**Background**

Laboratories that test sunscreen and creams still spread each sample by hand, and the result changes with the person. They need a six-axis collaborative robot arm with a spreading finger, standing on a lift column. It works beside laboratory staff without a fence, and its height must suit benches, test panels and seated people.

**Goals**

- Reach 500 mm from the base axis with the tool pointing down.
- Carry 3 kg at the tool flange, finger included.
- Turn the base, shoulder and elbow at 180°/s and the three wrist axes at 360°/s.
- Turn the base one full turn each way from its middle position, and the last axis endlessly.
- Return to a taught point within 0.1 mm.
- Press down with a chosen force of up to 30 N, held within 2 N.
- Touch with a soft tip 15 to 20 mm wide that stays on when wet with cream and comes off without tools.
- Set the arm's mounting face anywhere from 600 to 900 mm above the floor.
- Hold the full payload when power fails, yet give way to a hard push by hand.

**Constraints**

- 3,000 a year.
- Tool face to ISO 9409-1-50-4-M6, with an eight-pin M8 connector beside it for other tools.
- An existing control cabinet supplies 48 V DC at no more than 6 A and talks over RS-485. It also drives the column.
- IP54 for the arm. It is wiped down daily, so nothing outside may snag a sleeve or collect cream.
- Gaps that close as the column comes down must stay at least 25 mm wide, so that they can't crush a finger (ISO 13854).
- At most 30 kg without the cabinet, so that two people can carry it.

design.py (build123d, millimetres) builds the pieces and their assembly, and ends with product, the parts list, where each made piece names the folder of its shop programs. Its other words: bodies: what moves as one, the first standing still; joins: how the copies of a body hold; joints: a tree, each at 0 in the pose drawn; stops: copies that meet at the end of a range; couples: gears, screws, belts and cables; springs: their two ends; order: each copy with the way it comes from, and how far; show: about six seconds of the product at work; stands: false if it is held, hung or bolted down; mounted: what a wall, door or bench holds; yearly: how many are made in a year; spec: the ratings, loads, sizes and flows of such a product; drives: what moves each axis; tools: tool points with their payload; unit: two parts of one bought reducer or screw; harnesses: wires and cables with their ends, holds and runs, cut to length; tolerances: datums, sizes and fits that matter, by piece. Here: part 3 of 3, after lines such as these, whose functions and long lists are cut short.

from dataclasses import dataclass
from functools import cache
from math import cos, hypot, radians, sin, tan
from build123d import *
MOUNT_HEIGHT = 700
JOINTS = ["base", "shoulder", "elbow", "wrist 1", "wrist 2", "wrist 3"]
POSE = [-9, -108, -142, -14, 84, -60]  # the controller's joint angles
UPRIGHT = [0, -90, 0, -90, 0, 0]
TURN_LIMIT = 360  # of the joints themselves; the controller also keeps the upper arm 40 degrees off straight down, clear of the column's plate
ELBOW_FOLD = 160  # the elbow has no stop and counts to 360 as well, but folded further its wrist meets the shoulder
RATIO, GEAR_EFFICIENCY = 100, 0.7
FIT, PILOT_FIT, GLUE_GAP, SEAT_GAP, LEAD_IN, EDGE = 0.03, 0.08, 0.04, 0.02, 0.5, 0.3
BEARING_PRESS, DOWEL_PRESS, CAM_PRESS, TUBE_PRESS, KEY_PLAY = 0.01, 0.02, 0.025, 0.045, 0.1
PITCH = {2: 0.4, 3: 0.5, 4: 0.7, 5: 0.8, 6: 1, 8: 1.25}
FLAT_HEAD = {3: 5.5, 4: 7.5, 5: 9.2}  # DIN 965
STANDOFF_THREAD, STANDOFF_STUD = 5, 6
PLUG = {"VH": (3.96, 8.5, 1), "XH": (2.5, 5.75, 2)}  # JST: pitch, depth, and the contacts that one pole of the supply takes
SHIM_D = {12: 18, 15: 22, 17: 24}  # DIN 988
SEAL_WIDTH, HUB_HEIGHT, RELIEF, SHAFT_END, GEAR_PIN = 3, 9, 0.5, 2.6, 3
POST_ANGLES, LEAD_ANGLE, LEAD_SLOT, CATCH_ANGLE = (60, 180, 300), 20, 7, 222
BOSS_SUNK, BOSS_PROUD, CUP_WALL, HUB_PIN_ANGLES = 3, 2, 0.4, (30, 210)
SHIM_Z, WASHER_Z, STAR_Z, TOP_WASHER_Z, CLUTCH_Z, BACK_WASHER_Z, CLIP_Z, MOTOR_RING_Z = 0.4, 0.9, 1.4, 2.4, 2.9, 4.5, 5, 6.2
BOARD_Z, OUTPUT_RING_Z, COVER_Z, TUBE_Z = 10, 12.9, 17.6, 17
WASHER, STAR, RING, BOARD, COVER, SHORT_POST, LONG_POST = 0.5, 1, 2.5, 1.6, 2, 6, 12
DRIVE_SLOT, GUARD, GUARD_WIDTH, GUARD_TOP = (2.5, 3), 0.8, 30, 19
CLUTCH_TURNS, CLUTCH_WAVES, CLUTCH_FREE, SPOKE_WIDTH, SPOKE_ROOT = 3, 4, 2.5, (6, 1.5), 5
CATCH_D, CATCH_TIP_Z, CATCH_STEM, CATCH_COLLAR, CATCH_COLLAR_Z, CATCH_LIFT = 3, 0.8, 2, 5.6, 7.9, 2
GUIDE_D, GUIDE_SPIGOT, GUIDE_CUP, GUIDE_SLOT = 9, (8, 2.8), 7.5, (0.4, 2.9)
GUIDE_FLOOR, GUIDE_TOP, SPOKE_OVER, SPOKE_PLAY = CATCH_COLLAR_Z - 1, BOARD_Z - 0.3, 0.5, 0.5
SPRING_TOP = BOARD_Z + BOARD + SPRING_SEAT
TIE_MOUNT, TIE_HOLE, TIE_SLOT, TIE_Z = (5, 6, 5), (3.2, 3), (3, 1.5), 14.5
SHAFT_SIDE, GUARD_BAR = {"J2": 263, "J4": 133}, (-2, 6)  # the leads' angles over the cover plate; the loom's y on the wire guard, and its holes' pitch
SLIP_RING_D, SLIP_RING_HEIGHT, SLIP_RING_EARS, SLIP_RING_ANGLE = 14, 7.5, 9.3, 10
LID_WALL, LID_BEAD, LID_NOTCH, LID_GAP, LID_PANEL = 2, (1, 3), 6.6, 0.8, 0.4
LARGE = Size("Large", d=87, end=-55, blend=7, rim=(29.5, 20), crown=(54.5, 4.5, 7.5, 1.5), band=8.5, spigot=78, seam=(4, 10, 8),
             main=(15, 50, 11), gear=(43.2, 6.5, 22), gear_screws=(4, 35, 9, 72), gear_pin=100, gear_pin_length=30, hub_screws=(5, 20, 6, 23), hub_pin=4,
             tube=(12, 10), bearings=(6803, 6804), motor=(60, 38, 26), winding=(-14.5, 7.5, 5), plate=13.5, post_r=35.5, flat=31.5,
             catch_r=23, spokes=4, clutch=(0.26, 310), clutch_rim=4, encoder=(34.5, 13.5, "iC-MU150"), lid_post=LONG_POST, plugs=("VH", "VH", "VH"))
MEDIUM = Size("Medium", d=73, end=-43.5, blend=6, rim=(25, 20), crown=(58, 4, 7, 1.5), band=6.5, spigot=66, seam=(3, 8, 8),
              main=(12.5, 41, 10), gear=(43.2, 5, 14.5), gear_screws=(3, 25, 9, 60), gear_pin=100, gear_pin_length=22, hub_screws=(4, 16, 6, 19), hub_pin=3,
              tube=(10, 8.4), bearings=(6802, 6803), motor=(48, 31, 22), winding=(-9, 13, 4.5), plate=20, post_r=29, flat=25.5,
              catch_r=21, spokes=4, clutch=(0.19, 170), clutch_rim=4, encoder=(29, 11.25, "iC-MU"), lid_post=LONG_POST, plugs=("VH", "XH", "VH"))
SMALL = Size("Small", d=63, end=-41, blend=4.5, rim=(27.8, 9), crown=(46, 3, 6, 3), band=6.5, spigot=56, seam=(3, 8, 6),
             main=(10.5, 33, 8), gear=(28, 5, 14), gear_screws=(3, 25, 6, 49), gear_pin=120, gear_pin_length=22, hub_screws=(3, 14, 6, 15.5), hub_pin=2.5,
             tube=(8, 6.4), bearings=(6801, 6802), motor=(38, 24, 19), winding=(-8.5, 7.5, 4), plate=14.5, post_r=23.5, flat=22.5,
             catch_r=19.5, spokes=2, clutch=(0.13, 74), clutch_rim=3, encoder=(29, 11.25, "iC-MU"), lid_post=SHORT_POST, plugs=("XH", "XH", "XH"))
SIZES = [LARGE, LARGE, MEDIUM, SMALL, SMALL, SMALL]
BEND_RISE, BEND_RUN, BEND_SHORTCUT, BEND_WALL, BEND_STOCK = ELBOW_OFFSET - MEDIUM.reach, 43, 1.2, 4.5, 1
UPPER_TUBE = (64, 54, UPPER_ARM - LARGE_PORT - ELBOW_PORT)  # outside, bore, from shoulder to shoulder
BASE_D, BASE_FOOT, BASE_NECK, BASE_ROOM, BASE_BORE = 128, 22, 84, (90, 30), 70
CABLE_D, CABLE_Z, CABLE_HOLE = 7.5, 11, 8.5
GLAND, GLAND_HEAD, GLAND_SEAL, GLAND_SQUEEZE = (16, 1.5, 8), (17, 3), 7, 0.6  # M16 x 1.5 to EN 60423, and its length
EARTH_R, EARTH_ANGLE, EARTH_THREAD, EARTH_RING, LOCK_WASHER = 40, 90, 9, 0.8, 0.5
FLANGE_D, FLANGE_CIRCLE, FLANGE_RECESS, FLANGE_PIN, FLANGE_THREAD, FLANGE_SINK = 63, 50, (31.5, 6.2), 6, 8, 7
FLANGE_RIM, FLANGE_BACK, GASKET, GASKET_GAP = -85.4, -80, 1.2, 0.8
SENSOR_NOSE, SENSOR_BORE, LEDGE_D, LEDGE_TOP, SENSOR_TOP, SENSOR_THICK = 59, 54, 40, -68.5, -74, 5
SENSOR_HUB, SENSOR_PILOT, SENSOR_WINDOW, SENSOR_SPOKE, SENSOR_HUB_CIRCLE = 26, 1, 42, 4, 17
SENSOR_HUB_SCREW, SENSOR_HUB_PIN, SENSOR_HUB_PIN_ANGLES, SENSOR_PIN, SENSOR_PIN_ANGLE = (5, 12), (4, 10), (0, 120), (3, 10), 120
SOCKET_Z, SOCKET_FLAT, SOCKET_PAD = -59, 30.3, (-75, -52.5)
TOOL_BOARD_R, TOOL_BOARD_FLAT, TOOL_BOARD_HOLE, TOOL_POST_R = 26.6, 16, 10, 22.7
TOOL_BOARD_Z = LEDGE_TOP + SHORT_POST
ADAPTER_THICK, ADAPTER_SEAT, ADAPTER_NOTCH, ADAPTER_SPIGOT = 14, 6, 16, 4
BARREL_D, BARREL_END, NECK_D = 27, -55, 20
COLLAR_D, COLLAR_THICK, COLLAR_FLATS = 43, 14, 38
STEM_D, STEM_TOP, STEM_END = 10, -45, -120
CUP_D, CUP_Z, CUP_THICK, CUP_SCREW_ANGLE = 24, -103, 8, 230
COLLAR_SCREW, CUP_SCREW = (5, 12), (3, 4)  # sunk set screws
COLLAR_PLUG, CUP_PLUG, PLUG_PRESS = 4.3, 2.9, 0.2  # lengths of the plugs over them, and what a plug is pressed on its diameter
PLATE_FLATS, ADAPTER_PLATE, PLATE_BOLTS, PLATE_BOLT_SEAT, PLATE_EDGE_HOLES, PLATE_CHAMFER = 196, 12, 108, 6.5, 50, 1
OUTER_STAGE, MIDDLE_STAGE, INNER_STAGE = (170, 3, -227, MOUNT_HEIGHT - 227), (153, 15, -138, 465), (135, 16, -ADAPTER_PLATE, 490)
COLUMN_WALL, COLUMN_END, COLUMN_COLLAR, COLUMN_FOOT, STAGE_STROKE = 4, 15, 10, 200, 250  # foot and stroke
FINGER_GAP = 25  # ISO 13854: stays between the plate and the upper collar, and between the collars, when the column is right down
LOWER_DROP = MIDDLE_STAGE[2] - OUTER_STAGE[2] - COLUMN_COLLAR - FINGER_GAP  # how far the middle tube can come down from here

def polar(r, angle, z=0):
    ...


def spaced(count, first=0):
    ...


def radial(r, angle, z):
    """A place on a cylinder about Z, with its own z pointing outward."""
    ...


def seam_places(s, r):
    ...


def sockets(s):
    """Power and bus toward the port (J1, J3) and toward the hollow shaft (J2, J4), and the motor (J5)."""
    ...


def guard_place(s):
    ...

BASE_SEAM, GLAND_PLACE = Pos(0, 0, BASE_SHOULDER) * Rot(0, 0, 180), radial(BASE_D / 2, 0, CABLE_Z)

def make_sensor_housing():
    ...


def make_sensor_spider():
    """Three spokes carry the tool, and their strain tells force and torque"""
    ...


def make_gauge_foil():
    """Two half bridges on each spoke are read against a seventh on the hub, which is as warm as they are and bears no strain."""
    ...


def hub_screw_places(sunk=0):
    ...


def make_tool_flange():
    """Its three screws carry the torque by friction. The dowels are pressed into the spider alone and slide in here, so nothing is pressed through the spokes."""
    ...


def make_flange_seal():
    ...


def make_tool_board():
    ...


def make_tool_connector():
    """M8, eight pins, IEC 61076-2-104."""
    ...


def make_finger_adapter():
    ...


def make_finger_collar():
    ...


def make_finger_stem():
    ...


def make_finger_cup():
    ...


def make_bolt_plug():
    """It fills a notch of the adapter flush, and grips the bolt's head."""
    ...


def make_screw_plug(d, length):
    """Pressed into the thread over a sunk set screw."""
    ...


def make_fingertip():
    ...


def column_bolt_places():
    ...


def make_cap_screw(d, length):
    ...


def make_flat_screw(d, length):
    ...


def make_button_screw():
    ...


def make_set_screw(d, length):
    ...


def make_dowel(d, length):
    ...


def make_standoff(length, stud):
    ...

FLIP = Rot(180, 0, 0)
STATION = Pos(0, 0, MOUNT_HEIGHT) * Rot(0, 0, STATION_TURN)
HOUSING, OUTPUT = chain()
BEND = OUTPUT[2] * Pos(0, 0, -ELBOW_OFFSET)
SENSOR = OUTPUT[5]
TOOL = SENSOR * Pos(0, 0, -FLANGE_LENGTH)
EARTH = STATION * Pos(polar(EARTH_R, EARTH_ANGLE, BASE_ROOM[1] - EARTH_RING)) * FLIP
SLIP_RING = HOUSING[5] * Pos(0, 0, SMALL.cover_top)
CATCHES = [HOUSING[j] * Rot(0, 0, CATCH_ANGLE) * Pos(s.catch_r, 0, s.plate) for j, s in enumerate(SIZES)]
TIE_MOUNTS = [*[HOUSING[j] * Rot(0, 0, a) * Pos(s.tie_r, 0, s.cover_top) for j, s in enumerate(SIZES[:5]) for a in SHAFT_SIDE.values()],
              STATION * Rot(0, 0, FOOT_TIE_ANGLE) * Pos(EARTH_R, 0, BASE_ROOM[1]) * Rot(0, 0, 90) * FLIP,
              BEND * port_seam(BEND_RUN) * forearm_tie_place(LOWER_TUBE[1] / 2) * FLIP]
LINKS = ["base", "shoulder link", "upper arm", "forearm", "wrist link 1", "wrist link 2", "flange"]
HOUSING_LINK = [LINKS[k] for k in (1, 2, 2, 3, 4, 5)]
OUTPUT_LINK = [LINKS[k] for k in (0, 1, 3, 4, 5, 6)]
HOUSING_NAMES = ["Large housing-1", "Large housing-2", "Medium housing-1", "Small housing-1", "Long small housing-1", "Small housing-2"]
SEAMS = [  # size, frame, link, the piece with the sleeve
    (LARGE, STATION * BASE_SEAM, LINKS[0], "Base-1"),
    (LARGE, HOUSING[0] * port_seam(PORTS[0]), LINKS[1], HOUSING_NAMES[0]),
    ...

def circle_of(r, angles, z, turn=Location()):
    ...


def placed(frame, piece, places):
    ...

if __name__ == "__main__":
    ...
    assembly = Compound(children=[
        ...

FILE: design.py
        *placed(SLIP_RING, make_cap_screw(2, 4), circle_of(SLIP_RING_EARS, spaced(2, SLIP_RING_ANGLE), 2)),  # Slip ring screw
        SENSOR * make_sensor_housing(),  # Sensor housing-1
        SENSOR * make_sensor_spider(),  # Sensor spider-1
        SENSOR * Pos(0, 0, SENSOR_TOP) * make_gauge_foil(),  # Strain gauge foil-1
        *placed(SENSOR, make_cap_screw(3, 10), circle_of(SMALL.post_r, spaced(6, 30), LEDGE_TOP)),  # Sensor screw
        SENSOR * Pos(polar(SMALL.post_r, SENSOR_PIN_ANGLE, SENSOR_TOP - SENSOR_THICK)) * make_dowel(*SENSOR_PIN),  # Sensor dowel-1
        *placed(SENSOR, make_standoff(SHORT_POST, 5), circle_of(TOOL_POST_R, POST_ANGLES, LEDGE_TOP)),  # Tool board standoff
        SENSOR * Pos(0, 0, TOOL_BOARD_Z) * make_tool_board(),  # Tool board-1
        *placed(SENSOR, make_button_screw(), circle_of(TOOL_POST_R, POST_ANGLES, TOOL_BOARD_Z + BOARD)),  # Tool board screw
        SENSOR * radial(SOCKET_FLAT, 0, SOCKET_Z) * make_tool_connector(),  # Tool connector-1
        SENSOR * Pos(0, 0, FLANGE_RIM) * make_flange_seal(),  # Flange seal-1
        SENSOR * make_tool_flange(),  # Tool flange-1
        *placed(SENSOR, make_flat_screw(*SENSOR_HUB_SCREW), hub_screw_places(0.15)),  # Flange screw
        *placed(SENSOR, make_dowel(*SENSOR_HUB_PIN), circle_of(SENSOR_HUB_CIRCLE / 2, SENSOR_HUB_PIN_ANGLES, FLANGE_RIM)),  # Flange dowel
        TOOL * make_finger_adapter(),  # Finger adapter-1
        TOOL * Pos(FLANGE_CIRCLE / 2, 0, -ADAPTER_THICK) * make_dowel(FLANGE_PIN, 20),  # Finger dowel-1
        *placed(TOOL, make_cap_screw(6, 12), circle_of(FLANGE_CIRCLE / 2, spaced(4, 45), -ADAPTER_SEAT, FLIP)),  # Finger bolt
        *placed(TOOL, make_bolt_plug(), [Rot(0, 0, a) for a in spaced(4, 45)]),  # Bolt plug
        TOOL * make_finger_collar(),  # Finger collar-1
        TOOL * radial(STEM_D / 2 + COLLAR_SCREW[1], 0, BARREL_END - COLLAR_THICK / 2) * make_set_screw(*COLLAR_SCREW),  # Collar set screw-1
        TOOL * radial(STEM_D / 2 + COLLAR_SCREW[1], 0, BARREL_END - COLLAR_THICK / 2) * make_screw_plug(COLLAR_SCREW[0], COLLAR_PLUG),  # Collar plug-1
        TOOL * make_finger_stem(),  # Finger stem-1
        TOOL * make_finger_cup(),  # Finger cup-1
        TOOL * radial(STEM_D / 2 + CUP_SCREW[1], CUP_SCREW_ANGLE, CUP_Z + CUP_THICK / 2) * make_set_screw(*CUP_SCREW),  # Cup screw-1
        TOOL * radial(STEM_D / 2 + CUP_SCREW[1], CUP_SCREW_ANGLE, CUP_Z + CUP_THICK / 2) * make_screw_plug(CUP_SCREW[0], CUP_PLUG),  # Cup plug-1
        TOOL * make_fingertip(),  # Fingertip-1
    ])


# ---- The product
def at(frame, *point):
    return [round(v, 3) for v in (frame * Pos(*point or (0, 0, 0))).position]


def way(frame, *direction):
    return [round(v, 6) for v in (frame * Pos(*direction or (0, 0, 1))).position - frame.position]


def copies(name, count, before=0):
    return [f"{name}-{before * count + k + 1}" for k in range(count)]


def many(j, kind, count):
    """The copies of one kind in joint j."""
    return copies(f"{SIZES[j].name} {kind}", count, SIZES[:j].count(SIZES[j]))


def one(j, kind):
    return many(j, kind, 1)[0]


def tie_mounts(j):
    """On the cover plate of joint j, by the socket that they serve."""
    return dict(zip(SHAFT_SIDE, copies("Tie mount", 2, j))) if j < 5 else {}


def seam_copies(k):
    """The flat ring of seam k, and its screws."""
    s = SEAMS[k][0]
    before = [seam[0] for seam in SEAMS[:k]].count(s)
    return copies(f"{s.name} flat ring", 1, before)[0], copies(f"{s.name} seam screw", s.seam[2], before)


def thread(male, d, start, end, pitch=None):
    return {"male": male, "d": d, "pitch": pitch or PITCH[d], "from": list(start), "to": list(end)}


def bought(name, material, finish, grams, **more):
    return {"bought": name, "material": material, "finish": finish, "grams": grams, **more}


def flat_screw(d, length):
    return bought(f"DIN 965 M{d}x{length} countersunk hexalobular screw, pre-coated", "steel", "zinc steel", round(0.007 * d * d * length, 1),
                  threads=[thread(True, d, (0, 0, (d - FLAT_HEAD[d]) / 2), (0, 0, -length))])


def stainless_screw(d, length):
    return bought(f"ISO 4762 M{d}x{length} cap screw, A2-70", "stainless steel", "stainless steel", round(0.0055 * d * d * (length + 2.5 * d), 1),
                  threads=[thread(True, d, (0, 0, 0), (0, 0, -length))])


def standoff(length, stud):
    return bought(f"hexagon standoff M3x{length}, male-female", "brass", "nickel", round(0.15 * length + 0.3, 1),
                  threads=[thread(True, 3, (0, 0, 0), (0, 0, -stud)), thread(False, 3, (0, 0, length), (0, 0, length - STANDOFF_THREAD))])


FOOT_TIE, FOREARM_TIE = copies("Tie mount", len(TIE_MOUNTS))[-2:]

ALUMINIUM, BRIGHT, GREY, BLUE = "aluminium 6061-T6", "aluminium", "#5f6163 paint", "#8fb9dc plastic"
SOLENOID_OHMS = 48
BRAKE_SOLENOID = f"pull solenoid for boards, {SOLENOID_OHMS} ohm, 3 W lasting, 48 W for 50 ms, {CATCH_LIFT} mm stroke"
COLUMN_FORCE, STAGE_SPEED = 1500, 20  # each stage's motor takes 120 W, of which a quarter passes its self-locking screw; an estimate
COLUMN = f"three-stage lift column actuator 24 V {COLUMN_FORCE} N, 225 + 250 mm stroke, self-locking lead screws, Hall sensors and end switches"
COLUMN_STAGES = {"column lower stage": ["Column outer tube-1", "Column middle tube-1"], "column upper stage": ["Column middle tube-1", "Column inner tube-1"]}
# Motor: lasting N m, and amps at the joint's peak. That is 0.11, 0.10 and 0.052 N m an amp, and 40, 36 and 38 V of crest between
# two leads at top speed. Gear: size, and the mean N m that it bears. Drive: the controller's limits in N m and degrees a second.
# Cups and cams have catalogue sizes; their hubs, the circular splines and the main bearings are ordered to fit. All are estimates
CATALOGUE = {
    LARGE: dict(motor=(0.55, 7), gear=("17", 39), drive=(54, 180), grams=dict(stator=190, rotor=62, circular=175, flex=30, wave=55, outer=245, inner=130, spring=1.7)),
    MEDIUM: dict(motor=(0.35, 4), gear=("17, short cup", 27), drive=(28, 180), grams=dict(stator=118, rotor=38, circular=70, flex=22, wave=44, outer=152, inner=80, spring=1.1)),
    SMALL: dict(motor=(0.13, 3), gear=("11", 8.9), drive=(11, 360), grams=dict(stator=55, rotor=12, circular=72, flex=14, wave=19, outer=95, inner=41, spring=0.4)),
}


def rating(s):
    """The lasting torque is that of the motor behind its gear, or of the gear if that is less."""
    data = CATALOGUE[s]
    peak, speed = data["drive"]
    return {"rated": min(round(data["motor"][0] * RATIO * GEAR_EFFICIENCY, 1), data["gear"][1]), "peak": peak, "speed": speed}


def made(name, material, finish):
    return {name: {"folder": name.lower().replace(" ", "_"), "material": material, "finish": finish}}


def joint_pieces(s):
    n, data = s.name, CATALOGUE[s]
    grams = data["grams"]
    motor = f"frameless servo motor {s.motor[0]} x {s.winding[1] - s.winding[0]:g}, 48 V, {data['motor'][0]} N m, {data['motor'][1]} A at peak"
    gear = f"strain wave reducer set, size {data['gear'][0]}, {RATIO}:1"
    main = f"crossed roller bearing {s.main[0]} x {s.gear_d} x {s.main[2]}, sealed, with mounting holes"
    (d, _, count, circle), length = s.hub_screws, s.hub_pin_length
    boss = [thread(False, d, polar(circle / 2, a, s.main_top - BOSS_SUNK), polar(circle / 2, a, s.main_top + BOSS_PROUD)) for a in spaced(count)]
    return {
        **made(f"{n} housing", "aluminium A380", GREY),
        **made(f"{n} lid", "PC-ABS", BLUE),
        **made(f"{n} lid gasket", "foam", "black rubber"),  # closed-cell EPDM, self-adhesive on the lid's side
        **made(f"{n} flat ring", "rubber NBR", "black rubber"),
        **made(f"{n} wear ring", "PTFE", "#b9bcbd plastic"),
        **made(f"{n} output flange", "aluminium 7075-T6", BRIGHT),
        **made(f"{n} centre tube", "stainless steel 420", "stainless steel"),
        **made(f"{n} gear spacer", "steel C45", "steel"),
        **made(f"{n} rotor shaft", "steel C45", "steel"),
        **made(f"{n} motor plate", ALUMINIUM, BRIGHT),
        **made(f"{n} brake star", "spring steel", "blackened steel"),
        **made(f"{n} friction washer", "phosphor bronze", "bronze"),
        **made(f"{n} cover plate", "aluminium 5052-H32", BRIGHT),
        **made(f"{n} joint board", "FR4", "green"),
        f"{n} stator": bought(motor, "steel and copper", "copper", grams["stator"]),
        f"{n} rotor": bought(motor, "steel and magnets", "nickel", grams["rotor"]),
        f"{n} circular spline": bought(gear, "ductile iron", "steel", grams["circular"]),
        f"{n} flexspline": bought(gear, "steel", "steel", grams["flex"], threads=boss),
        f"{n} wave generator": bought(gear, "steel", "steel", grams["wave"]),
        f"{n} main bearing outer": bought(main, "steel", "steel", grams["outer"]),
        f"{n} main bearing inner": bought(main, "steel", "steel", grams["inner"]),
        **{f"{n} {end} bearing {ring}": {"bought": f"BEARING {number}"} for end, number in zip(("front", "rear"), s.bearings) for ring in ("inner", "outer")},
        f"{n} shaft seal": bought(f"radial shaft seal {s.shaft} x {s.seal_d} x {SEAL_WIDTH}", "rubber NBR", "black rubber", 1),
        **{f"{n} {end} bush": bought(f"nylon cable bush for a {hole} mm hole", "PA6", "black plastic", 0.1)
           for end, hole in (("flange", s.tube[1]), ("cover", s.cover_hole))},
        f"{n} tube seal": bought(f"radial shaft seal {s.tube_track} x {s.tube_seal_d} x {SEAL_WIDTH}", "rubber NBR", "black rubber", 1.5),
        f"{n} clutch spring": bought(f"wave spring for a {s.shaft} mm shaft, {CLUTCH_TURNS} nested turns of {s.clutch[0]} strip, {CLUTCH_FREE} high, "
                                     f"{s.clutch[1]} N at {BACK_WASHER_Z - CLUTCH_Z:g}", "spring steel", "blackened steel", grams["spring"], flexible=True),
        f"{n} clutch shim": bought(f"DIN 988 shim ring {s.shaft} x {SHIM_D[s.shaft]} x {WASHER_Z - SHIM_Z:g}, or thinner as measured", "steel", "steel", s.shaft / 20),
        **{f"{n} {kind}": bought(f"DIN 471 circlip {shaft} x 1", "spring steel", "blackened steel", 0.7, flexible=True)
           for kind, shaft in (("circlip", s.shaft), ("cam circlip", s.cam_seat))},
        f"{n} motor encoder": bought(f"nonius magnetic encoder ring {s.encoder_d} x {s.ring_seat}, keyed hub", "steel", "blackened steel", s.encoder_d / 5),
        f"{n} output encoder": bought(f"nonius magnetic encoder ring {s.encoder_d} x {s.tube[0]}, keyed hub", "steel", "blackened steel", s.encoder_d / 4),
        f"{n} hub dowel": bought(f"ISO 8734 hardened dowel pin {s.hub_pin} x {length}", "steel", "steel", round(0.0062 * s.hub_pin**2 * length, 1)),
        f"{n} gear dowel": {"bought": f"ISO2338 {GEAR_PIN}x{s.gear_pin_length}"},
        f"{n} gear screw": {"bought": "ISO4762 M{}x{}".format(*s.gear_screws)},
        f"{n} hub screw": {"bought": "ISO4762 M{}x{}".format(*s.hub_screws)},
        f"{n} seam screw": flat_screw(*s.seam[:2]),
        f"{n} lid screw": {"bought": "ISO7380 M3x6"},
        f"{n} board standoff": standoff(BOARD_Z, 8),
        f"{n} cover standoff": standoff(SHORT_POST, STANDOFF_STUD),
        f"{n} lid standoff": standoff(s.lid_post, STANDOFF_STUD),
    }


# Screws and standoffs go in with medium threadlocker, which also seals the threads that open into a gear; lid and earth screws go in dry.
# The hub screws are of class 12.9 and pull 9.5, 5.8 or 3.3 kN each, so that friction alone carries 100, 50 or 23 N m.
# The gear screws are of class 8.8 and have 2 d of thread in the casting. Tightened to 3 (M4) or 1.3 N m (M3) they pull 4 or 2.3 kN;
# the thread would strip at 10 or 5.6, after the screw has broken.
PIECES = {
    **joint_pieces(LARGE), **joint_pieces(MEDIUM), **joint_pieces(SMALL),
    **made("Long small housing", "aluminium A380", GREY),
    **made("Base", ALUMINIUM, BRIGHT),
    **made("Upper arm tube", ALUMINIUM, BRIGHT),
    **made("Forearm tube", ALUMINIUM, BRIGHT),
    **made("Elbow bend", "aluminium A356", GREY),
    **made("Wire guard", "PC V0", "black plastic"),
    **made("Brake guide", "phosphor bronze", "bronze"),
    **made("Brake pin", "bolt steel 23MnB4", "blackened steel"),
    **made("Brake spring", "stainless steel 304", "stainless steel"),
    **made("Sensor housing", ALUMINIUM, BRIGHT),
    **made("Sensor spider", "aluminium 7075-T6", BRIGHT),
    **made("Tool flange", ALUMINIUM, BRIGHT),
    **made("Flange seal", "foam", "black rubber"),  # closed-cell EPDM: it loads the sensor with some 10 N only, which is tared
    **made("Tool board", "FR4", "green"),
    **made("Finger adapter", ALUMINIUM, "stainless steel"),
    **made("Finger collar", ALUMINIUM, "stainless steel"),
    **made("Finger stem", "stainless steel 303", "stainless steel"),
    **made("Finger cup", ALUMINIUM, "stainless steel"),
    **made("Fingertip", "silicone", "#dcbfbc plastic"),
    **made("Adapter plate", ALUMINIUM, BRIGHT),
    "Brake solenoid": bought(BRAKE_SOLENOID, "steel", "zinc steel", 10),
    "Solenoid plunger": bought(BRAKE_SOLENOID, "steel", "steel", 1.2),
    "Slip ring stator": bought("capsule slip ring, 4 ways, 48 V 2 A", "plastic", "black plastic", 4),
    "Slip ring rotor": bought("capsule slip ring, 4 ways, 48 V 2 A", "plastic", "brass", 2),
    "Strain gauge foil": bought("strain gauge foil, seven half bridges of 1 kilohm, with leads", "polyimide", "#c98a2b plastic", 1),
    "Tool connector": bought("M8 panel connector, 8 pins, 30 V 1.5 A, with leads", "brass", "nickel", 5, threads=[thread(True, 8, (0, 0, 0), (0, 0, -4), 0.5)]),
    "Foot seal": bought("O-ring 92 x 2", "rubber NBR", "black rubber", 1.2),
    "Gland seal": bought("sealing ring for an M16 cable gland, 6 to 8 mm", "rubber NBR", "black rubber", 1),
    "Gland screw": bought("pressure screw for a cable gland, M16 x 1.5", "PA6", "black plastic", 2,
                          threads=[thread(True, GLAND[0], (0, 0, 0), (0, 0, -GLAND[2]), GLAND[1])]),
    "Tie mount": bought("push-in cable tie mount", "PA6", "black plastic", 0.2),
    "Column outer tube": bought(COLUMN, "aluminium", BRIGHT, 6500),
    "Column middle tube": bought(COLUMN, "aluminium", BRIGHT, 4500),
    "Column inner tube": bought(COLUMN, "aluminium", BRIGHT, 3870,
                                threads=[thread(False, 6, (x, y, -ADAPTER_PLATE), (x, y, -ADAPTER_PLATE - COLUMN_END)) for x, y, _ in column_bolt_places()]),
    "Column lower collar": bought(COLUMN, "PA6", "black plastic", 65),
    "Column upper collar": bought(COLUMN, "PA6", "black plastic", 55),
    "Column glide": bought(COLUMN, "acetal (POM)", "white plastic", 0.2),
    "Tool board standoff": standoff(SHORT_POST, 5),
    "Flange screw": flat_screw(*SENSOR_HUB_SCREW),
    "Flange dowel": {"bought": "ISO2338 {}x{}".format(*SENSOR_HUB_PIN)},
    "Sensor dowel": {"bought": "ISO2338 {}x{}".format(*SENSOR_PIN)},
    "Tool board screw": {"bought": "ISO7380 M3x6"},
    "Sensor screw": {"bought": "ISO4762 M3x10"},
    "Slip ring screw": {"bought": "ISO4762 M2x4"},
    "Earth screw": {"bought": "ISO4762 M4x8"},
    "Earth washer": bought("DIN 6798 A 4.3 serrated lock washer", "spring steel", "zinc steel", 0.1),
    "Base bolt": {"bought": "ISO4762 M6x25"},
    "Plate bolt": {"bought": "ISO4762 M6x16"},
    "Finger bolt": stainless_screw(6, 12),
    "Cup screw": bought("ISO 4026 M{}x{} set screw, A2".format(*CUP_SCREW), "stainless steel", "stainless steel", 0.2,
                        threads=[thread(True, CUP_SCREW[0], (0, 0, 0), (0, 0, -CUP_SCREW[1]))]),
    "Collar set screw": {"bought": "ISO4026 M{}x{}".format(*COLLAR_SCREW)},
    "Bolt plug": bought("silicone plug for an M6 cap screw in a notch, moulded to order", "silicone", "#b9bcbd plastic", 1.3),
    "Collar plug": bought("silicone plug for an M5 thread", "silicone", "#b9bcbd plastic", 0.1),
    "Cup plug": bought("silicone plug for an M3 thread", "silicone", "#b9bcbd plastic", 0.03),
    "Base dowel": {"bought": "ISO2338 5x16"},
    "Plate dowel": {"bought": "ISO2338 5x16"},
    "Finger dowel": {"bought": "ISO2338 6x20"},
}


def bodies():
    found = {
        "column": ["Column outer tube-1", "Column lower collar-1", *copies("Column glide", 8)],
        "column middle": ["Column middle tube-1", "Column upper collar-1", *copies("Column glide", 8, 1)],
        "base": ["Column inner tube-1", "Adapter plate-1", *copies("Plate bolt", 4), *copies("Base dowel", 2), "Base-1", *copies("Base bolt", 4),
                 *copies("Plate dowel", 2), "Gland seal-1", "Gland screw-1", "Earth washer-1", "Earth screw-1", FOOT_TIE, "Foot seal-1"],
        "shoulder link": [],
        "upper arm": ["Upper arm tube-1"],
        "forearm": ["Elbow bend-1", "Forearm tube-1", FOREARM_TIE],
        "wrist link 1": [],
        "wrist link 2": ["Slip ring stator-1", *copies("Slip ring screw", 2)],
        "flange": ["Sensor housing-1", "Slip ring rotor-1", "Sensor spider-1", "Strain gauge foil-1", *copies("Sensor screw", 6), "Sensor dowel-1",
                   *copies("Flange dowel", 2), *copies("Tool board standoff", 3), "Tool board-1", *copies("Tool board screw", 3), "Tool connector-1", "Flange seal-1",
                   "Tool flange-1", *copies("Flange screw", 3), "Finger adapter-1", "Finger dowel-1", *copies("Finger bolt", 4), "Finger collar-1",
                   "Collar set screw-1", "Finger stem-1", "Finger cup-1", "Cup screw-1", "Fingertip-1",
                   *copies("Bolt plug", 4), "Collar plug-1", "Cup plug-1"],
    }
    for j, s in enumerate(SIZES):
        fixed = ("lid", "lid gasket", "main bearing outer", "gear spacer", "gear dowel", "circular spline", "shaft seal", "front bearing outer",
                 "rear bearing outer", "stator", "motor plate", "joint board", "cover plate", *["cover bush"] * (j < 5))
        posts = ("lid screw", "board standoff", "cover standoff", "lid standoff")
        slow = ("wear ring", "output flange", "centre tube", "main bearing inner", "flexspline", "output encoder", "flange bush")
        fast = ("rotor shaft", "tube seal", "rotor", "wave generator", "front bearing inner", "rear bearing inner", "clutch shim", "clutch spring",
                "circlip", "cam circlip", "motor encoder")
        found[HOUSING_LINK[j]] += [HOUSING_NAMES[j], *[one(j, kind) for kind in fixed], *[c for kind in posts for c in many(j, kind, 3)],
                                   *many(j, "gear screw", s.gear_screws[2]), *tie_mounts(j).values(),
                                   *[f"{kind}-{j + 1}" for kind in ("Brake guide", "Brake solenoid", "Brake spring", "Wire guard")]]
        found[OUTPUT_LINK[j]] += [*[one(j, kind) for kind in slow], *many(j, "hub screw", s.hub_screws[2]), *many(j, "hub dowel", 2)]
        found[f"{JOINTS[j]} rotor"] = [*[one(j, kind) for kind in fast], *many(j, "friction washer", 3)]
        found[f"{JOINTS[j]} brake star"] = [one(j, "brake star")]
        found[f"{JOINTS[j]} brake pin"] = [f"Brake pin-{j + 1}", f"Solenoid plunger-{j + 1}"]
    for k, (_, _, link, _) in enumerate(SEAMS):
        ring, screws = seam_copies(k)
        found[link] += [ring, *screws]
    return found


def joins():
    found = [*[[pin, "Adapter plate-1", "press"] for pin in copies("Base dowel", 2)],
             *[[pin, "Column inner tube-1", "glue"] for pin in copies("Plate dowel", 2)],
             [FOOT_TIE, "Base-1", "press"], [FOREARM_TIE, "Forearm tube-1", "press"],
             *[[pin, "Sensor spider-1", "press"] for pin in ("Sensor dowel-1", *copies("Flange dowel", 2))],
             ["Strain gauge foil-1", "Sensor spider-1", "glue"], ["Finger dowel-1", "Finger adapter-1", "press"], ["Fingertip-1", "Finger stem-1", "snap"],
             ["Foot seal-1", "Base-1", "press"], ["Collar plug-1", "Finger collar-1", "press"], ["Cup plug-1", "Finger cup-1", "press"],
             *[[plug_copy, bolt, "press"] for plug_copy, bolt in zip(copies("Bolt plug", 4), copies("Finger bolt", 4))]]
    for k, (tube, collar) in enumerate((("outer", "lower"), ("middle", "upper"))):
        found += [[copy, f"Column {tube} tube-1", "press"] for copy in (f"Column {collar} collar-1", *copies("Column glide", 8, k))]
    for j, housing in enumerate(HOUSING_NAMES):
        shaft, tube = one(j, "rotor shaft"), one(j, "centre tube")
        found += [[one(j, kind), shaft, "clamp"] for kind in ("circlip", "cam circlip")]
        found += [[pin, one(j, "output flange"), "press"] for pin in many(j, "hub dowel", 2)]
        found += [[one(j, kind), shaft, "press"] for kind in ("front bearing inner", "rear bearing inner", "wave generator")]
        found += [[one(j, "motor encoder"), shaft, "glue"], [one(j, "output encoder"), tube, "glue"]]
        found += [[mount, one(j, "cover plate"), "press"] for mount in tie_mounts(j).values()]
        # The front bearing (C3 clearance) is shrunk in with retaining compound and locates the rotor; the rear one floats in the motor plate.
        found += [[one(j, "stator"), housing, "glue"], [one(j, "shaft seal"), housing, "press"], [one(j, "rotor"), shaft, "glue"],
                  [one(j, "front bearing outer"), housing, "press"], [one(j, "gear dowel"), housing, "press"],
                  [one(j, "tube seal"), one(j, "wave generator"), "press"], [tube, one(j, "output flange"), "press"],
                  [one(j, "flange bush"), one(j, "output flange"), "glue"], *[[one(j, "cover bush"), one(j, "cover plate"), "glue"]] * (j < 5),
                  [f"Brake guide-{j + 1}", one(j, "motor plate"), "press"],
                  [f"Wire guard-{j + 1}", one(j, "motor plate"), "glue"], [one(j, "lid gasket"), one(j, "lid"), "glue"],
                  [f"Brake solenoid-{j + 1}", one(j, "joint board"), "solder"], [f"Brake pin-{j + 1}", f"Solenoid plunger-{j + 1}", "glue"]]
    # The flat rings hold by their own stretch
    return found + [[seam_copies(k)[0], seam[3], "press"] for k, seam in enumerate(SEAMS)]


def axis_of(j):
    return way(HOUSING[j], 0, 0, 1 if j < 3 else -1)


def clearing(j):
    """Before joint j runs from end to end its brake lifts, and the rest of the folded arm stands upright, the elbow first."""
    others = [k for k in (2, 1, 3, 4) if k != j and 0 < j < 5]
    return {**{f"{JOINTS[k]} brake": CATCH_LIFT for k in (j, *others)}, **{JOINTS[k]: UPRIGHT[k] - POSE[k] for k in others}}


def tolerances():
    """The press fits that have no key: they stay tight when the aluminium round them is warm."""
    seats = {f"{s.name} output flange": {"at": [(s.tube[0] - TUBE_PRESS) / 2, 0, s.main_z], "size": "H7"} for s in (LARGE, MEDIUM, SMALL)}
    seats["Brake guide"] = {"at": [(GUIDE_SPIGOT[0] + FIT) / 2, 0, -GUIDE_SPIGOT[1] / 2], "size": "js7"}
    return {piece: {"general": "ISO 2768-mK", "features": [seat]} for piece, seat in seats.items()}


def joints():
    upper = INNER_STAGE[2] - MIDDLE_STAGE[2] - COLUMN_COLLAR - FINGER_GAP  # how far the inner tube can come down from here
    found = [{"name": "column lower stage", "type": "slide", "on": "column", "moves": "column middle", "at": at(STATION, 0, 0, OUTER_STAGE[2]),
              "axis": [0, 0, 1], "range": [-LOWER_DROP, STAGE_STROKE - FINGER_GAP - LOWER_DROP], "holds_by": COLUMN_STAGES["column lower stage"]},
             {"name": "column upper stage", "type": "slide", "on": "column middle", "moves": "base", "at": at(STATION, 0, 0, MIDDLE_STAGE[2]),
              "axis": [0, 0, 1], "range": [-upper, STAGE_STROKE - upper], "holds_by": COLUMN_STAGES["column upper stage"]}]
    for j, name in enumerate(JOINTS):
        limit = ELBOW_FOLD if name == "elbow" else TURN_LIMIT
        travel = {} if name == "wrist 3" else {"range": [-limit - POSE[j], limit - POSE[j]]}  # wrist 3 is endless
        found += [{"name": name, "type": "hinge", "on": LINKS[j], "moves": LINKS[j + 1], "at": at(HOUSING[j], 0, 0, SIZES[j].main_z),
                   "axis": axis_of(j), **travel, "after": clearing(j)},
                  {"name": f"{name} motor", "type": "hinge", "on": HOUSING_LINK[j], "moves": f"{name} rotor", "at": at(HOUSING[j]), "axis": axis_of(j)},
                  {"name": f"{name} slip clutch", "type": "hinge", "on": f"{name} rotor", "moves": f"{name} brake star",
                   "at": at(HOUSING[j], 0, 0, SIZES[j].plate + STAR_Z), "axis": axis_of(j), "after": {f"{name} brake": CATCH_LIFT},
                   "holds_by": [many(j, "friction washer", 3)[1], one(j, "brake star")]},
                  {"name": f"{name} brake", "type": "slide", "on": HOUSING_LINK[j], "moves": f"{name} brake pin",
                   "at": at(CATCHES[j], 0, 0, (GUIDE_SLOT[1] + GUIDE_FLOOR) / 2), "axis": way(HOUSING[j]), "range": [0, CATCH_LIFT]}]
    return found


def put(names, frame, sign=1, travel=130):
    """A step along the frame's z."""
    return {"put": [names] if isinstance(names, str) else names, "from": way(frame, 0, 0, sign), "travel": travel}


def joint_steps(j):
    """One joint is built, threaded with its leads and tested on the bench, the slip of its clutch too. The rotor drops in with the housing
    at 90 C, which opens the front bearing's seat by 0.03. The shaft seal follows from the gear's side, in view and back first."""
    s, name, frame, n = SIZES[j], JOINTS[j], HOUSING[j], j + 1
    washers = many(j, "friction washer", 3)
    slip_ring = [put(["Slip ring stator-1", "Slip ring rotor-1"], SLIP_RING, 1, 30), put(copies("Slip ring screw", 2), SLIP_RING, 1, 30)]

    def lid_side(*kinds):
        return put([one(j, kind) for kind in kinds], frame)

    def gear_side(*kinds):
        return put([one(j, kind) for kind in kinds], frame, -1)

    return [
        {"group": f"{name} rotor", "steps": [{"put": [one(j, "rotor shaft")]}, lid_side("rotor"), lid_side("rear bearing inner", "rear bearing outer"),
                                             gear_side("front bearing inner", "front bearing outer")]},
        {"group": f"{name} output", "steps": [{"put": [one(j, "output flange")]}, put(many(j, "hub dowel", 2), frame), lid_side("centre tube"),
                                              gear_side("flange bush")]},
        {"group": f"{name} plate", "steps": [{"put": [one(j, "motor plate")]}, put(f"Brake guide-{n}", frame),
                                             put(f"Wire guard-{n}", frame * guard_place(s), 1, 10)]},
        {"group": f"{name} board", "steps": [{"put": [one(j, "joint board")]}, put([f"Brake solenoid-{n}", f"Solenoid plunger-{n}"], frame),
                                             put(f"Brake spring-{n}", frame, -1), put(f"Brake pin-{n}", frame, -1)]},
        {"group": f"{name} joint", "steps": [
            {"put": [HOUSING_NAMES[j]]}, gear_side("gear dowel"), lid_side("stator"), put(f"@{name} rotor", frame),
            put(f"@{name} plate", frame), put(many(j, "board standoff", 3), frame), gear_side("shaft seal"),
            gear_side("wave generator"), gear_side("cam circlip"),
            gear_side("tube seal"), gear_side("circular spline", "flexspline"), gear_side("gear spacer"),  # along the dowel, while the rotor is turned
            gear_side("main bearing outer", "main bearing inner"), put(many(j, "gear screw", s.gear_screws[2]), frame, -1),
            put(f"@{name} output", frame, -1), put(many(j, "hub screw", s.hub_screws[2]), frame, -1), gear_side("wear ring"),
            lid_side("clutch shim"), put(washers[0], frame), lid_side("brake star"), put(washers[1], frame), lid_side("clutch spring"), put(washers[2], frame),
            lid_side("circlip"), lid_side("motor encoder"), put(f"@{name} board", frame), put(many(j, "cover standoff", 3), frame), lid_side("output encoder"),
            lid_side("cover plate"), put(many(j, "lid standoff", 3), frame),
            *([put(list(tie_mounts(j).values()), frame), lid_side("cover bush")] if j < 5 else slip_ring)]},
    ]


def seam_steps(k, piece, sign):
    """The next piece goes on and the screws are tightened; the flat ring, slipped on beforehand, is then drawn over them."""
    s, frame, _, _ = SEAMS[k]
    ring, screws = seam_copies(k)
    return [put(piece, frame, sign, 40), *[put(screw, frame * place, 1, 15) for screw, place in zip(screws, seam_places(s, s.r))],
            {"put": [ring], "in_place": "opened"}]


def lid_steps(j):
    s, group = SIZES[j], f"{JOINTS[j]} lid"
    return [{"group": group, "steps": [{"put": [one(j, "lid")]}, put(one(j, "lid gasket"), HOUSING[j], -1, 60)]},
            *[put(names, HOUSING[j], 1, s.crown[0] - s.rim_low + 3) for names in (f"@{group}", many(j, "lid screw", 3))]]


def order():
    gland, set_screw, cup_screw = STATION * GLAND_PLACE, TOOL * radial(0, 0, 0), TOOL * radial(0, CUP_SCREW_ANGLE, 0)
    return [
        {"put": ["Column outer tube-1", "Column middle tube-1", "Column inner tube-1", "Column lower collar-1", "Column upper collar-1", *copies("Column glide", 16)]},
        put(copies("Plate dowel", 2), STATION),
        {"group": "adapter", "steps": [{"put": ["Adapter plate-1"]}, put(copies("Base dowel", 2), STATION)]},
        put("@adapter", STATION), put(copies("Plate bolt", 4), STATION),
        *[step for j in range(6) for step in joint_steps(j)],
        # The foot stays open below until the base joint's loom is plugged and tied in it.
        {"group": "foot", "steps": [
            {"put": ["Base-1"]}, put("Gland seal-1", gland, 1, 30), put("Gland screw-1", gland, 1, 30), put(FOOT_TIE, EARTH, 1, 50),
            put("Earth washer-1", EARTH, 1, 50), put("Earth screw-1", EARTH, 1, 50), *seam_steps(0, "@base joint", 1),
            put("Foot seal-1", STATION, -1, 50)]},
        put("@foot", STATION),
        *[{"put": [bolt], "path": [[0, 0, 40], way(STATION, *polar(120, a))]} for bolt, a in zip(copies("Base bolt", 4), spaced(4, 45))],
        *seam_steps(1, "@shoulder joint", 1), *seam_steps(2, "Upper arm tube-1", 1),
        {"group": "forearm", "steps": [{"put": ["Forearm tube-1"]}, put(FOREARM_TIE, TIE_MOUNTS[-1], 1, 10)]},
        *seam_steps(3, "@elbow joint", -1), *seam_steps(4, "Elbow bend-1", -1), *seam_steps(5, "@forearm", 1),
        *seam_steps(6, "@wrist 1 joint", -1), *seam_steps(7, "@wrist 2 joint", -1), *seam_steps(8, "@wrist 3 joint", -1),
        {"group": "spider", "steps": [{"put": ["Sensor spider-1"]}, put(copies("Flange dowel", 2), SENSOR, -1), put("Sensor dowel-1", SENSOR),
                                      put("Strain gauge foil-1", SENSOR)]},
        {"group": "sensor", "steps": [
            {"put": ["Sensor housing-1"]}, put("@spider", SENSOR, -1), put(copies("Sensor screw", 6), SENSOR), put("Flange seal-1", SENSOR, -1),
            put("Tool flange-1", SENSOR, -1), put(copies("Flange screw", 3), SENSOR, -1), put(copies("Tool board standoff", 3), SENSOR),
            put("Tool board-1", SENSOR), put(copies("Tool board screw", 3), SENSOR), put("Tool connector-1", SENSOR * radial(0, 0, 0), 1, 20)]},
        *seam_steps(9, "@sensor", -1),
        *[step for j in range(6) for step in lid_steps(j)],
        {"group": "finger", "steps": [{"put": ["Finger adapter-1"]}, put("Finger dowel-1", TOOL)]},
        put("@finger", TOOL, -1, 20), put(copies("Finger bolt", 4), TOOL, -1, 40), put(copies("Bolt plug", 4), TOOL, -1, 40), put("Finger collar-1", TOOL, -1, 30), put("Finger stem-1", TOOL, -1, 40),
        put("Collar set screw-1", set_screw, 1, 25), put("Collar plug-1", set_screw, 1, 25), put("Finger cup-1", TOOL, -1, 40), put("Cup screw-1", cup_screw, 1, 15), put("Cup plug-1", cup_screw, 1, 15), put("Fingertip-1", TOOL, -1, 30),
    ]


# Electrics. The control box (left out) gives 48 V, limited to 6 A, and is master of the RS-485 bus; it plans moves within those 288 W.
# Red and black carry the supply, and a white and black pair the bus, from board to board through the hollow shafts and the tubes.
# Every pole and plug of that chain bears the whole 6 A; the thin branch through the slip ring has a fuse on wrist 3's board.
# Each joint board makes 5 and 3.3 V, drives its motor (J5) and its soldered brake solenoid, and reads both encoder rings. It has two
# processors, which check each other and report to the box; either one alone takes the torque off and drops the brake.
# In a stop the drives brake first, into the box's dump resistor, which stays on the arm's side of its relays. The relays then open and the pins
# fall. They also fall, and the bridges switch off, as soon as the box's messages fail, so a motor that feeds the supply can't keep them up.
# Behind the slip ring the tool board makes 12 or 24 V, 0.6 A for the tool connector (J2), cuts it on an overload, and reads the strain gauges (J3).
# The column is the box's seventh axis. Its driver (24 V, 10 A) sits in the box, behind two safety relays on the same two channels as the arm's:
# every stop cuts both its motors (Column lead), and its lead screws lock. Their Hall sensors give the height, and its end switches the
# reference and the limits (Column signals, 5 V).
SUPPLY_AMPS, TOOL_AMPS, TOOL_FUSE = 6, 0.4, 0.75
TOOL_PINS = {"AI2": "white", "AI3": "brown", "DI1": "green", "DI0": "yellow", "+24V": "grey", "DO1": "pink", "DO0": "blue", "GND": "red"}
GAUGE_PINS = {"EXCITE": "red", "G1": "white", "G2": "yellow", "G3": "green", "G4": "blue", "G5": "grey", "G6": "brown", "HUB": "orange", "GND": "black"}
COLUMN_MOTORS = {"M1+": "brown", "M1-": "blue", "M2+": "black", "M2-": "grey"}
COLUMN_SIGNALS = {"+5V": "red", "0V": "blue", "HALL1_A": "white", "HALL1_B": "brown", "HALL2_A": "green", "HALL2_B": "yellow", "END_LOW": "grey", "END_HIGH": "pink"}
POWER_WIRES = ["AWG20 PTFE flex"] * 3 + ["AWG24 PTFE flex"] * 3  # into each joint; the thin ones go two to a pole
MOTOR_WIRES = {LARGE: "AWG20 PTFE", MEDIUM: "AWG22 PTFE", SMALL: "AWG24 PTFE"}
POWER_PAIR, BUS_PAIR, PHASES = {"+48V": "red", "GND": "black"}, {"BUS_A": "white", "BUS_B": "black"}, {"U": "yellow", "V": "green", "W": "blue"}
TOOL_PAIR = {"+48V_TOOL": "red", "GND": "black"}  # behind the fuse
SLIP_RING_WAYS = BUS_PAIR | {"BUS_B": "blue"} | TOOL_PAIR  # ways 1 to 4 on both its sides, and the pins of the sockets that they plug into
FOOT_PLUG, FOOT_LEAD, FOOT_TAIL = (-3, -26, CABLE_Z), 55, 100  # the tail lets the plug be drawn out under the foot
LOOM_LENGTHS = [(205,), (230,), (145, 70), (300, 55), (210,), (180,)]  # into each joint, from hold to hold
SLACK_TURNS = {0: (16, 10, 42, 48), 4: (15, 2, 32, 46), 5: (12, 4, 28, 32)}  # in these joints' ports: radius, height of the centre, first and last x
TAILS = {LARGE: {"J1": 31, "J2": 29, "J3": 25, "J4": 23}, MEDIUM: {"J1": 31, "J2": 18, "J3": 25, "J4": 19},  # from each socket to its tie
         SMALL: {"J1": 22, "J2": 12, "J3": 25, "J4": 14}}
FORK, FORK_DEPTH = 7, 3  # the legs from the cover plate's ties are this much longer than the ties' radius, and meet under its top
TAPE_DEPTH = 45  # inside the far mouth of the upper arm tube
MOTOR_LEADS = {LARGE: 65, MEDIUM: 65, SMALL: 55}
LINK_SIDES = [("port", "shaft"), ("port", "port"), ("shaft", "port"), ("shaft", "port"), ("shaft", "port")]  # leaving a joint, entering the next
PLUGS = {"power": {"port": "J1", "shaft": "J2"}, "bus": {"port": "J3", "shaft": "J4"}}


def plug(j, ref, **more):
    """A housing that doesn't pass the centre tube or the motor's slot goes on at the bench, before the joint's test."""
    return {"board": one(j, "joint board"), "ref": ref, "fitted_in_place": ref in ("J2", "J5") or (ref == "J4" and j in (3, 4)),
            "keyed": "like sockets on a board carry the same nets, so a swap does no harm", **more}


def cover_tie(j, ref, **more):
    """The cable tie that keeps twist and pull from this socket."""
    s, frame, lift = SIZES[j], HOUSING[j] * Rot(0, 0, SHAFT_SIDE[ref]), 1.9 if ref in PLUGS["power"].values() else 1
    return {"tie": tie_mounts(j)[ref], "at": at(frame, s.tie_r, 0, s.cover_top + TIE_MOUNT[2] + lift), "along": way(frame, 1, 0, 0), **more}


def guard_tie(j, **more):
    s = SIZES[j]
    return {"tie": f"Wire guard-{j + 1}", "at": at(HOUSING[j], s.flat + GUARD + 2, GUARD_BAR[0], s.plate + TIE_Z), "along": way(HOUSING[j]), **more}


def saddle(name, after):
    """A tie on the mount in the foot or in the forearm."""
    frame = dict(zip(copies("Tie mount", len(TIE_MOUNTS)), TIE_MOUNTS))[name]
    return {"tie": name, "at": at(frame, 0, 0, TIE_MOUNT[2] + 1.9), "along": way(frame, 1, 0, 0), "after": after}


def over_the_edge(j, ref):
    """From a socket at the board's flat down past it."""
    s = SIZES[j]
    (x, y), roof = sockets(s)[ref], s.crown[0] - LID_WALL - s.tube[1] / 2
    return [at(HOUSING[j], x + 4, y, s.cover_top + 4 if ref == "J3" else roof), at(HOUSING[j], s.flat + 3, GUARD_BAR[0] if ref == "J1" else 0.7 * y, s.cover_top)]


def down_the_tube(j, lane=0):
    s = SIZES[j]
    return [at(HOUSING[j], 0, lane, z) for z in (0, s.deck, s.hub_head_z - 2)]


def slack_turn(j):
    """One free turn in the port, from the wire guard's tie to the next joint's hollow shaft close by. It winds up and opens with that joint."""
    if j not in SLACK_TURNS:
        return []
    r, z, first, last = SLACK_TURNS[j]
    return [at(HOUSING[j], first + (last - first) * a / 360, -r * sin(radians(a)), z + r * cos(radians(a))) for a in range(45, 360, 45)]


def wires(colours, start, end, size, amps, start_pin=1, end_pin=1):
    return [[net, f"{start}.{start_pin + k}", f"{end}.{end_pin + k}", f"{size} {colour}", amps] for k, (net, colour) in enumerate(colours.items())]


def power_wires(j):
    contacts = PLUG[SIZES[j].plugs[0]][2]
    return [wire for pin in range(1, 2 * contacts, 2) for wire in wires(POWER_PAIR, "near power", "far power", POWER_WIRES[j], SUPPLY_AMPS / contacts, pin, pin)]


def pair_run(ref, via):
    """To the socket ref: the bus pair is twisted, the supply's wires lie loose."""
    return {"via": via, "cover": "twisted"} if ref in PLUGS["bus"].values() else via


def link_harness(j):
    """Power and bus from joint j - 1 to joint j. It comes with the joint whose hollow shaft it passes; the open links are slipped over it one by one.
    It is tied with that joint at the controller's zero, the middle of its range. In the long arm tubes it is twisted up. Through shoulder and
    wrists the wires lie loose and only the thin bus pair keeps a long lay: with the slack turn they twist by 1570, 1710 and 2000 degrees a metre."""
    home, (length, *rest) = j if LINK_SIDES[j - 1][1] == "shaft" else j - 1, LOOM_LENGTHS[j]
    ends, holds, runs, points, between = {}, {}, [], {"near": [], "far": []}, []
    for name, k, side in zip(points, (j - 1, j), LINK_SIDES[j - 1]):
        s, later = SIZES[k], {} if k == home else {"after": f"@{JOINTS[j]} joint"}
        if side == "shaft":
            holds[name], points[name] = {"at": at(HOUSING[k], 0, 0, s.cover_top - FORK_DEPTH), "along": way(HOUSING[k])}, down_the_tube(k)
        else:
            holds[name], points[name] = guard_tie(k, **later), slack_turn(k)
        for end, ref in ((f"{name} {kind}", refs[side]) for kind, refs in PLUGS.items()):
            ends[end] = plug(k, ref, **later)
            if side == "shaft":
                holds[f"{end} tie"] = cover_tie(k, ref)
            tail = [f"{end} tie", s.tie_r + FORK] if side == "shaft" else over_the_edge(k, ref)
            runs.append(pair_run(ref, [end, TAILS[s][ref], *tail, name]))
    if j == 2:
        tube, seam = "Upper arm tube-1", SEAMS[2][1]
        holds["tube"] = {"by": "tape", "on": tube, "at": at(seam, UPPER_TUBE[1] / 2 - 2, 0, UPPER_TUBE[2] - TAPE_DEPTH), "along": way(seam), "after": tube}
        between = ["tube", *rest]
    if j == 3:
        holds["tube"], between = saddle(FOREARM_TIE, "@forearm"), [at(BEND, 10, 0, 12), at(BEND, BEND_RUN, 0, 0), "tube", *rest]
    trunk = ["near", length, *points["near"], *between, *reversed(points["far"]), "far"]
    runs.append({"via": trunk, "cover": "twisted"} if between else trunk)
    return {"name": f"{JOINTS[j].capitalize()} loom", "after": one(home, "cover bush"), "ends": ends, "holds": holds,
            "runs": runs, "wires": power_wires(j) + wires(BUS_PAIR, "near bus", "far bus", "AWG28 PTFE flex", 0.1)}


def phase_amps(s):
    """The root mean square in one lead at the joint's peak torque."""
    return round(CATALOGUE[s]["motor"][1] / 2**0.5, 1)


def motor_harness(j):
    s, frame = SIZES[j], HOUSING[j] * Rot(0, 0, LEAD_ANGLE)
    coil = {"on": one(j, "stator"), "by": "lead", "at": at(frame, s.motor[0] / 2 - 2.1, 0, s.winding[1] - 2), "out": way(frame, 1, 0, 0),
            "row": way(frame, 0, 1, 0), "pitch": 1.5}
    return {"name": f"{JOINTS[j].capitalize()} motor", "after": f"@{JOINTS[j]} board", "ends": {"coil": coil, "drive": plug(j, "J5")},
            "runs": [["drive", MOTOR_LEADS[s], *over_the_edge(j, "J5"), at(frame, s.flat + 5, 0, s.plate), "coil"]],
            "wires": wires(PHASES, "coil", "drive", MOTOR_WIRES[s], phase_amps(s))}


def foot_plug(side, mate):
    """One half of the pair in the foot, where the robot cable parts from the base joint."""
    return {"by": "Mini-Fit 2x2", "body": "base", "at": at(STATION, *FOOT_PLUG), "out": way(STATION, side, 0, 0), "row": way(STATION, 0, 1, 0), "mates": mate}


def foot_wires(start, power, bus, size):
    return [*wires(POWER_PAIR, start, power, size, SUPPLY_AMPS), *wires(BUS_PAIR, start, bus, "AWG26 PTFE flex", 0.1, 3, 3 if bus == power else 1)]


def robot_cable():
    outward, earth = way(STATION, 1, 0, 0), polar(EARTH_R, EARTH_ANGLE, BASE_ROOM[1])
    drop = [(92, 85, -340), (110, 25, -215), (116, 10, -130), (118, 4, -50), (103, 0, 0)]
    cores = [*[(net, colour, SUPPLY_AMPS) for net, colour in POWER_PAIR.items()], *[(net, f"{colour} AWG26", 0.1) for net, colour in BUS_PAIR.items()],
             ("PE", "green-yellow", 0)]
    return {"name": "Robot cable", "after": "Earth screw-1",
            "ends": {"box": {"by": "open", "body": "base", "at": at(STATION, 80, 150, -400), "out": [0, -0.8, 0.6]},
                     "strip": {"by": "strip", "body": "base", "at": at(STATION, 34, 0, CABLE_Z), "along": outward},
                     "earth": {"on": "Base-1", "by": "ring M4", "at": at(STATION, *earth), "out": way(STATION, 0.6, -0.8, 0), "row": [0, 0, -1]},
                     "foot": foot_plug(-1, "Base loom.foot") | {"fitted_in_place": True}},
            "holds": {"gland": {"by": "Gland seal-1", "at": at(STATION * GLAND_PLACE, 0, 0, -GLAND[2] - GLAND_SEAL / 2), "along": outward}},
            "runs": [["box", 490, *[at(STATION, *point) for point in drop], "gland", 18.5, "strip"], ["strip", 52, "earth"],
                     ["strip", FOOT_TAIL, at(STATION, -15, 0, CABLE_Z), at(STATION, -32, -12, CABLE_Z), "foot"]],
            "cables": [{"kind": "5x0.75 screened robot cable", "d": CABLE_D, "from": "box", "to": "strip",
                        "cores": [[net, str(k), str(k), colour, amps] for k, (net, colour, amps) in enumerate(cores, 1)]}],
            "wires": [*foot_wires("strip", "foot", "foot", "0.75 mm2 flex"), ["PE", "strip.5", "earth.1", "0.75 mm2 flex green-yellow"]]}

def base_loom():
    rise, later = [at(STATION, 28, 4, 27), at(STATION, 10, 4, 48), at(STATION, 0, 0, 72)], {"after": "@base joint"}
    refs = {kind: sides["shaft"] for kind, sides in PLUGS.items()}
    holds = {"saddle": saddle(FOOT_TIE, **later), **{f"{kind} tie": cover_tie(0, ref) for kind, ref in refs.items()}}
    runs = [pair_run(ref, ["saddle", *LOOM_LENGTHS[0], *rise, *reversed(down_the_tube(0, lane)), at(HOUSING[0], 0, lane, LARGE.cover_top), f"{kind} tie",
                           TAILS[LARGE][ref], kind]) for (kind, ref), lane in zip(refs.items(), (-2, 2))]
    return {"name": "Base loom", "after": one(0, "cover bush"),
            "ends": {"foot": foot_plug(1, "Robot cable.foot") | later, **{kind: plug(0, ref) for kind, ref in refs.items()}},
            "holds": holds, "runs": [["foot", FOOT_LEAD, "saddle"], *runs], "wires": foot_wires("foot", "power", "bus", POWER_WIRES[0])}


def column_lead(name, y, kind, d, colours, amps):
    """From the column's foot to its driver in the control box"""
    back = STATION * Pos(0, 0, -MOUNT_HEIGHT) * Rot(0, 0, 45)
    return {"name": name, "after": "Column outer tube-1",
            "ends": {"column": {"on": "Column outer tube-1", "by": "lead", "at": at(back, OUTER_STAGE[0] / 2, y, 30), "out": way(back, 1, 0, 0)},
                     "box": {"by": "open", "at": at(back, COLUMN_FOOT, y, 4), "out": way(back, -1, 0, 0)}},
            "runs": [["column", 120, "box"]],
            "cables": [{"kind": kind, "d": d, "from": "column", "to": "box",
                        "cores": [[net, str(k), str(k), colour, amps] for k, (net, colour) in enumerate(colours.items(), 1)]}]}


def tool_leads(name, copy, after, start, out, ref, length, points, colours, amps):
    """The leads that a bought unit brings along, to their socket on the tool board."""
    unit = {"on": copy, "by": "lead", "at": at(SENSOR, *start), "out": way(SENSOR, *out), "row": way(SENSOR, 0, 1, 0), "pitch": 0.75}
    socket = {"board": "Tool board-1", "ref": ref, "fitted_in_place": ref != "J3"}
    return {"name": name, "after": after, "ends": {"unit": unit, "board": socket},
            "runs": [["unit", length, *[at(SENSOR, *point) for point in points], "board"]], "wires": wires(colours, "unit", "board", "AWG30 PTFE", amps)}


def harnesses():
    above, below = TOOL_BOARD_Z + 7, TOOL_BOARD_Z - 5.5
    loop = [(0, 0, SMALL.hub_head_z - 2), (3, -5, above + 3), (13, -4, above + 2), (18, 6, above + 1), (11, 16, above - 1)]  # lets the flange come off
    return [*[motor_harness(j) for j in range(6)], robot_cable(), base_loom(),
            column_lead("Column lead", 30, "4x0.75 cable", 6.4, COLUMN_MOTORS, 5),
            column_lead("Column signals", 50, "8x0.14 screened cable", 5.5, COLUMN_SIGNALS, 0.05),
            *[link_harness(j) for j in range(1, 6)],
            {"name": "Slip ring feed", "after": "Slip ring screw-1",
             "ends": {"ring": {"on": "Slip ring stator-1", "by": "lead", "at": at(SLIP_RING, *polar(SLIP_RING_D / 2, 150, 5.5)),
                               "out": way(SLIP_RING, *polar(1, 150)), "row": way(SLIP_RING, *polar(1, 60)), "pitch": 0.9},
                      "board": plug(5, "J4")},
             "runs": [["ring", 18, "board"]], "wires": wires(SLIP_RING_WAYS, "ring", "board", "AWG30 PTFE", TOOL_AMPS)},
            tool_leads("Tool feed", "Slip ring rotor-1", "Slip ring screw-1", (0, 0, SMALL.cover_top - 5), (0, 0, -1), "J1", 150, loop,
                       SLIP_RING_WAYS, TOOL_AMPS),
            tool_leads("Tool connector", "Tool connector-1", "Tool connector-1", (SOCKET_FLAT - 4, 0, SOCKET_Z), (-1, 0, 0), "J2", 27, [(17, -8, above - 2)], TOOL_PINS, 0.6),
            tool_leads("Strain gauges", "Strain gauge foil-1", "Tool board standoff-1", (0, 0, SENSOR_TOP + 1.5), (0, 0, 1), "J3", 60,
                       [(3, -5, below), (12, -5, below), (14, 4, below), (6, 8, below), (-3, 1, below + 2)], GAUGE_PINS, 0.02)]


product = {
    "name": "Six-axis collaborative robot arm, 3 kg, with spreading finger, on a lift column",
    "yearly": 3000,
    "pieces": PIECES,
    "bodies": bodies(),
    "joins": joins(),
    "tolerances": tolerances(),
    "joints": joints(),
    "stops": [{"joint": "column lower stage", "at": -LOWER_DROP, "between": ["Column middle tube-1", "Column outer tube-1"]},
              *[stop for j, name in enumerate(JOINTS) for stop in (
        {"joint": f"{name} brake", "at": 0, "between": [f"Brake pin-{j + 1}", f"Brake guide-{j + 1}"]},
        {"joint": f"{name} brake", "at": CATCH_LIFT, "between": [f"Solenoid plunger-{j + 1}", f"Brake solenoid-{j + 1}"]})]],
    # The housings of base and shoulder turn round their outputs, so their motors run the same way as the joint.
    "couples": [{"follows": f"{name} motor", "drive": name, "ratio": RATIO if j < 2 else -RATIO,
                 "between": [one(j, "wave generator"), one(j, "flexspline")], "unit": True} for j, name in enumerate(JOINTS)],
    "springs": [{"copy": f"Brake spring-{j + 1}", "from": [f"{name} brake pin", at(CATCHES[j], 0, 0, CATCH_COLLAR_Z)],
                 "to": [HOUSING_LINK[j], at(CATCHES[j], 0, 0, SPRING_TOP)]} for j, name in enumerate(JOINTS)],
    "drives": [*[{"joint": name, "by": [one(j, "stator"), one(j, "rotor")], **rating(SIZES[j]), "brake": True} for j, name in enumerate(JOINTS)],
               *[{"joint": name, "by": tubes, "rated": COLUMN_FORCE, "peak": COLUMN_FORCE, "speed": STAGE_SPEED} for name, tubes in COLUMN_STAGES.items()]],
    "tools": [{"on": "Tool flange-1", "at": at(TOOL), "payload_kg": 3}],
    "harnesses": harnesses(),
    "order": order(),
    "show": [{"move": {f"{name} brake": CATCH_LIFT for name in JOINTS}, "seconds": 0.3},
             {"move": dict(zip(JOINTS, (-35, -25, 50, -32, 6, 0))) | dict.fromkeys(COLUMN_STAGES, 18), "seconds": 1.4},
             {"move": dict(zip(JOINTS, (35, -40, 60, -27, 30, 190))) | dict.fromkeys(COLUMN_STAGES, 36), "seconds": 1.5},
             {"move": dict(zip(JOINTS, (-25, -50, 85, -42, -20, -90))) | dict.fromkeys(COLUMN_STAGES, 18), "seconds": 1.5},
             {"move": dict.fromkeys([*JOINTS, *COLUMN_STAGES], 0), "seconds": 1.4}],
    "stands": False,
    "mounted": ["Column outer tube-1"],  # four M8 through its foot
    "spec": {"grams": 27000, "volts": 48, "watts": 300, "ip": 54, "mates": [["Tool flange-1", "PCD 50"], ["Base-1", "PCD 110"]],
             "loads": [{"on": "Tool flange-1", "newtons": 30, "way": [0, 0, -1], "at": at(TOOL)}]},
}
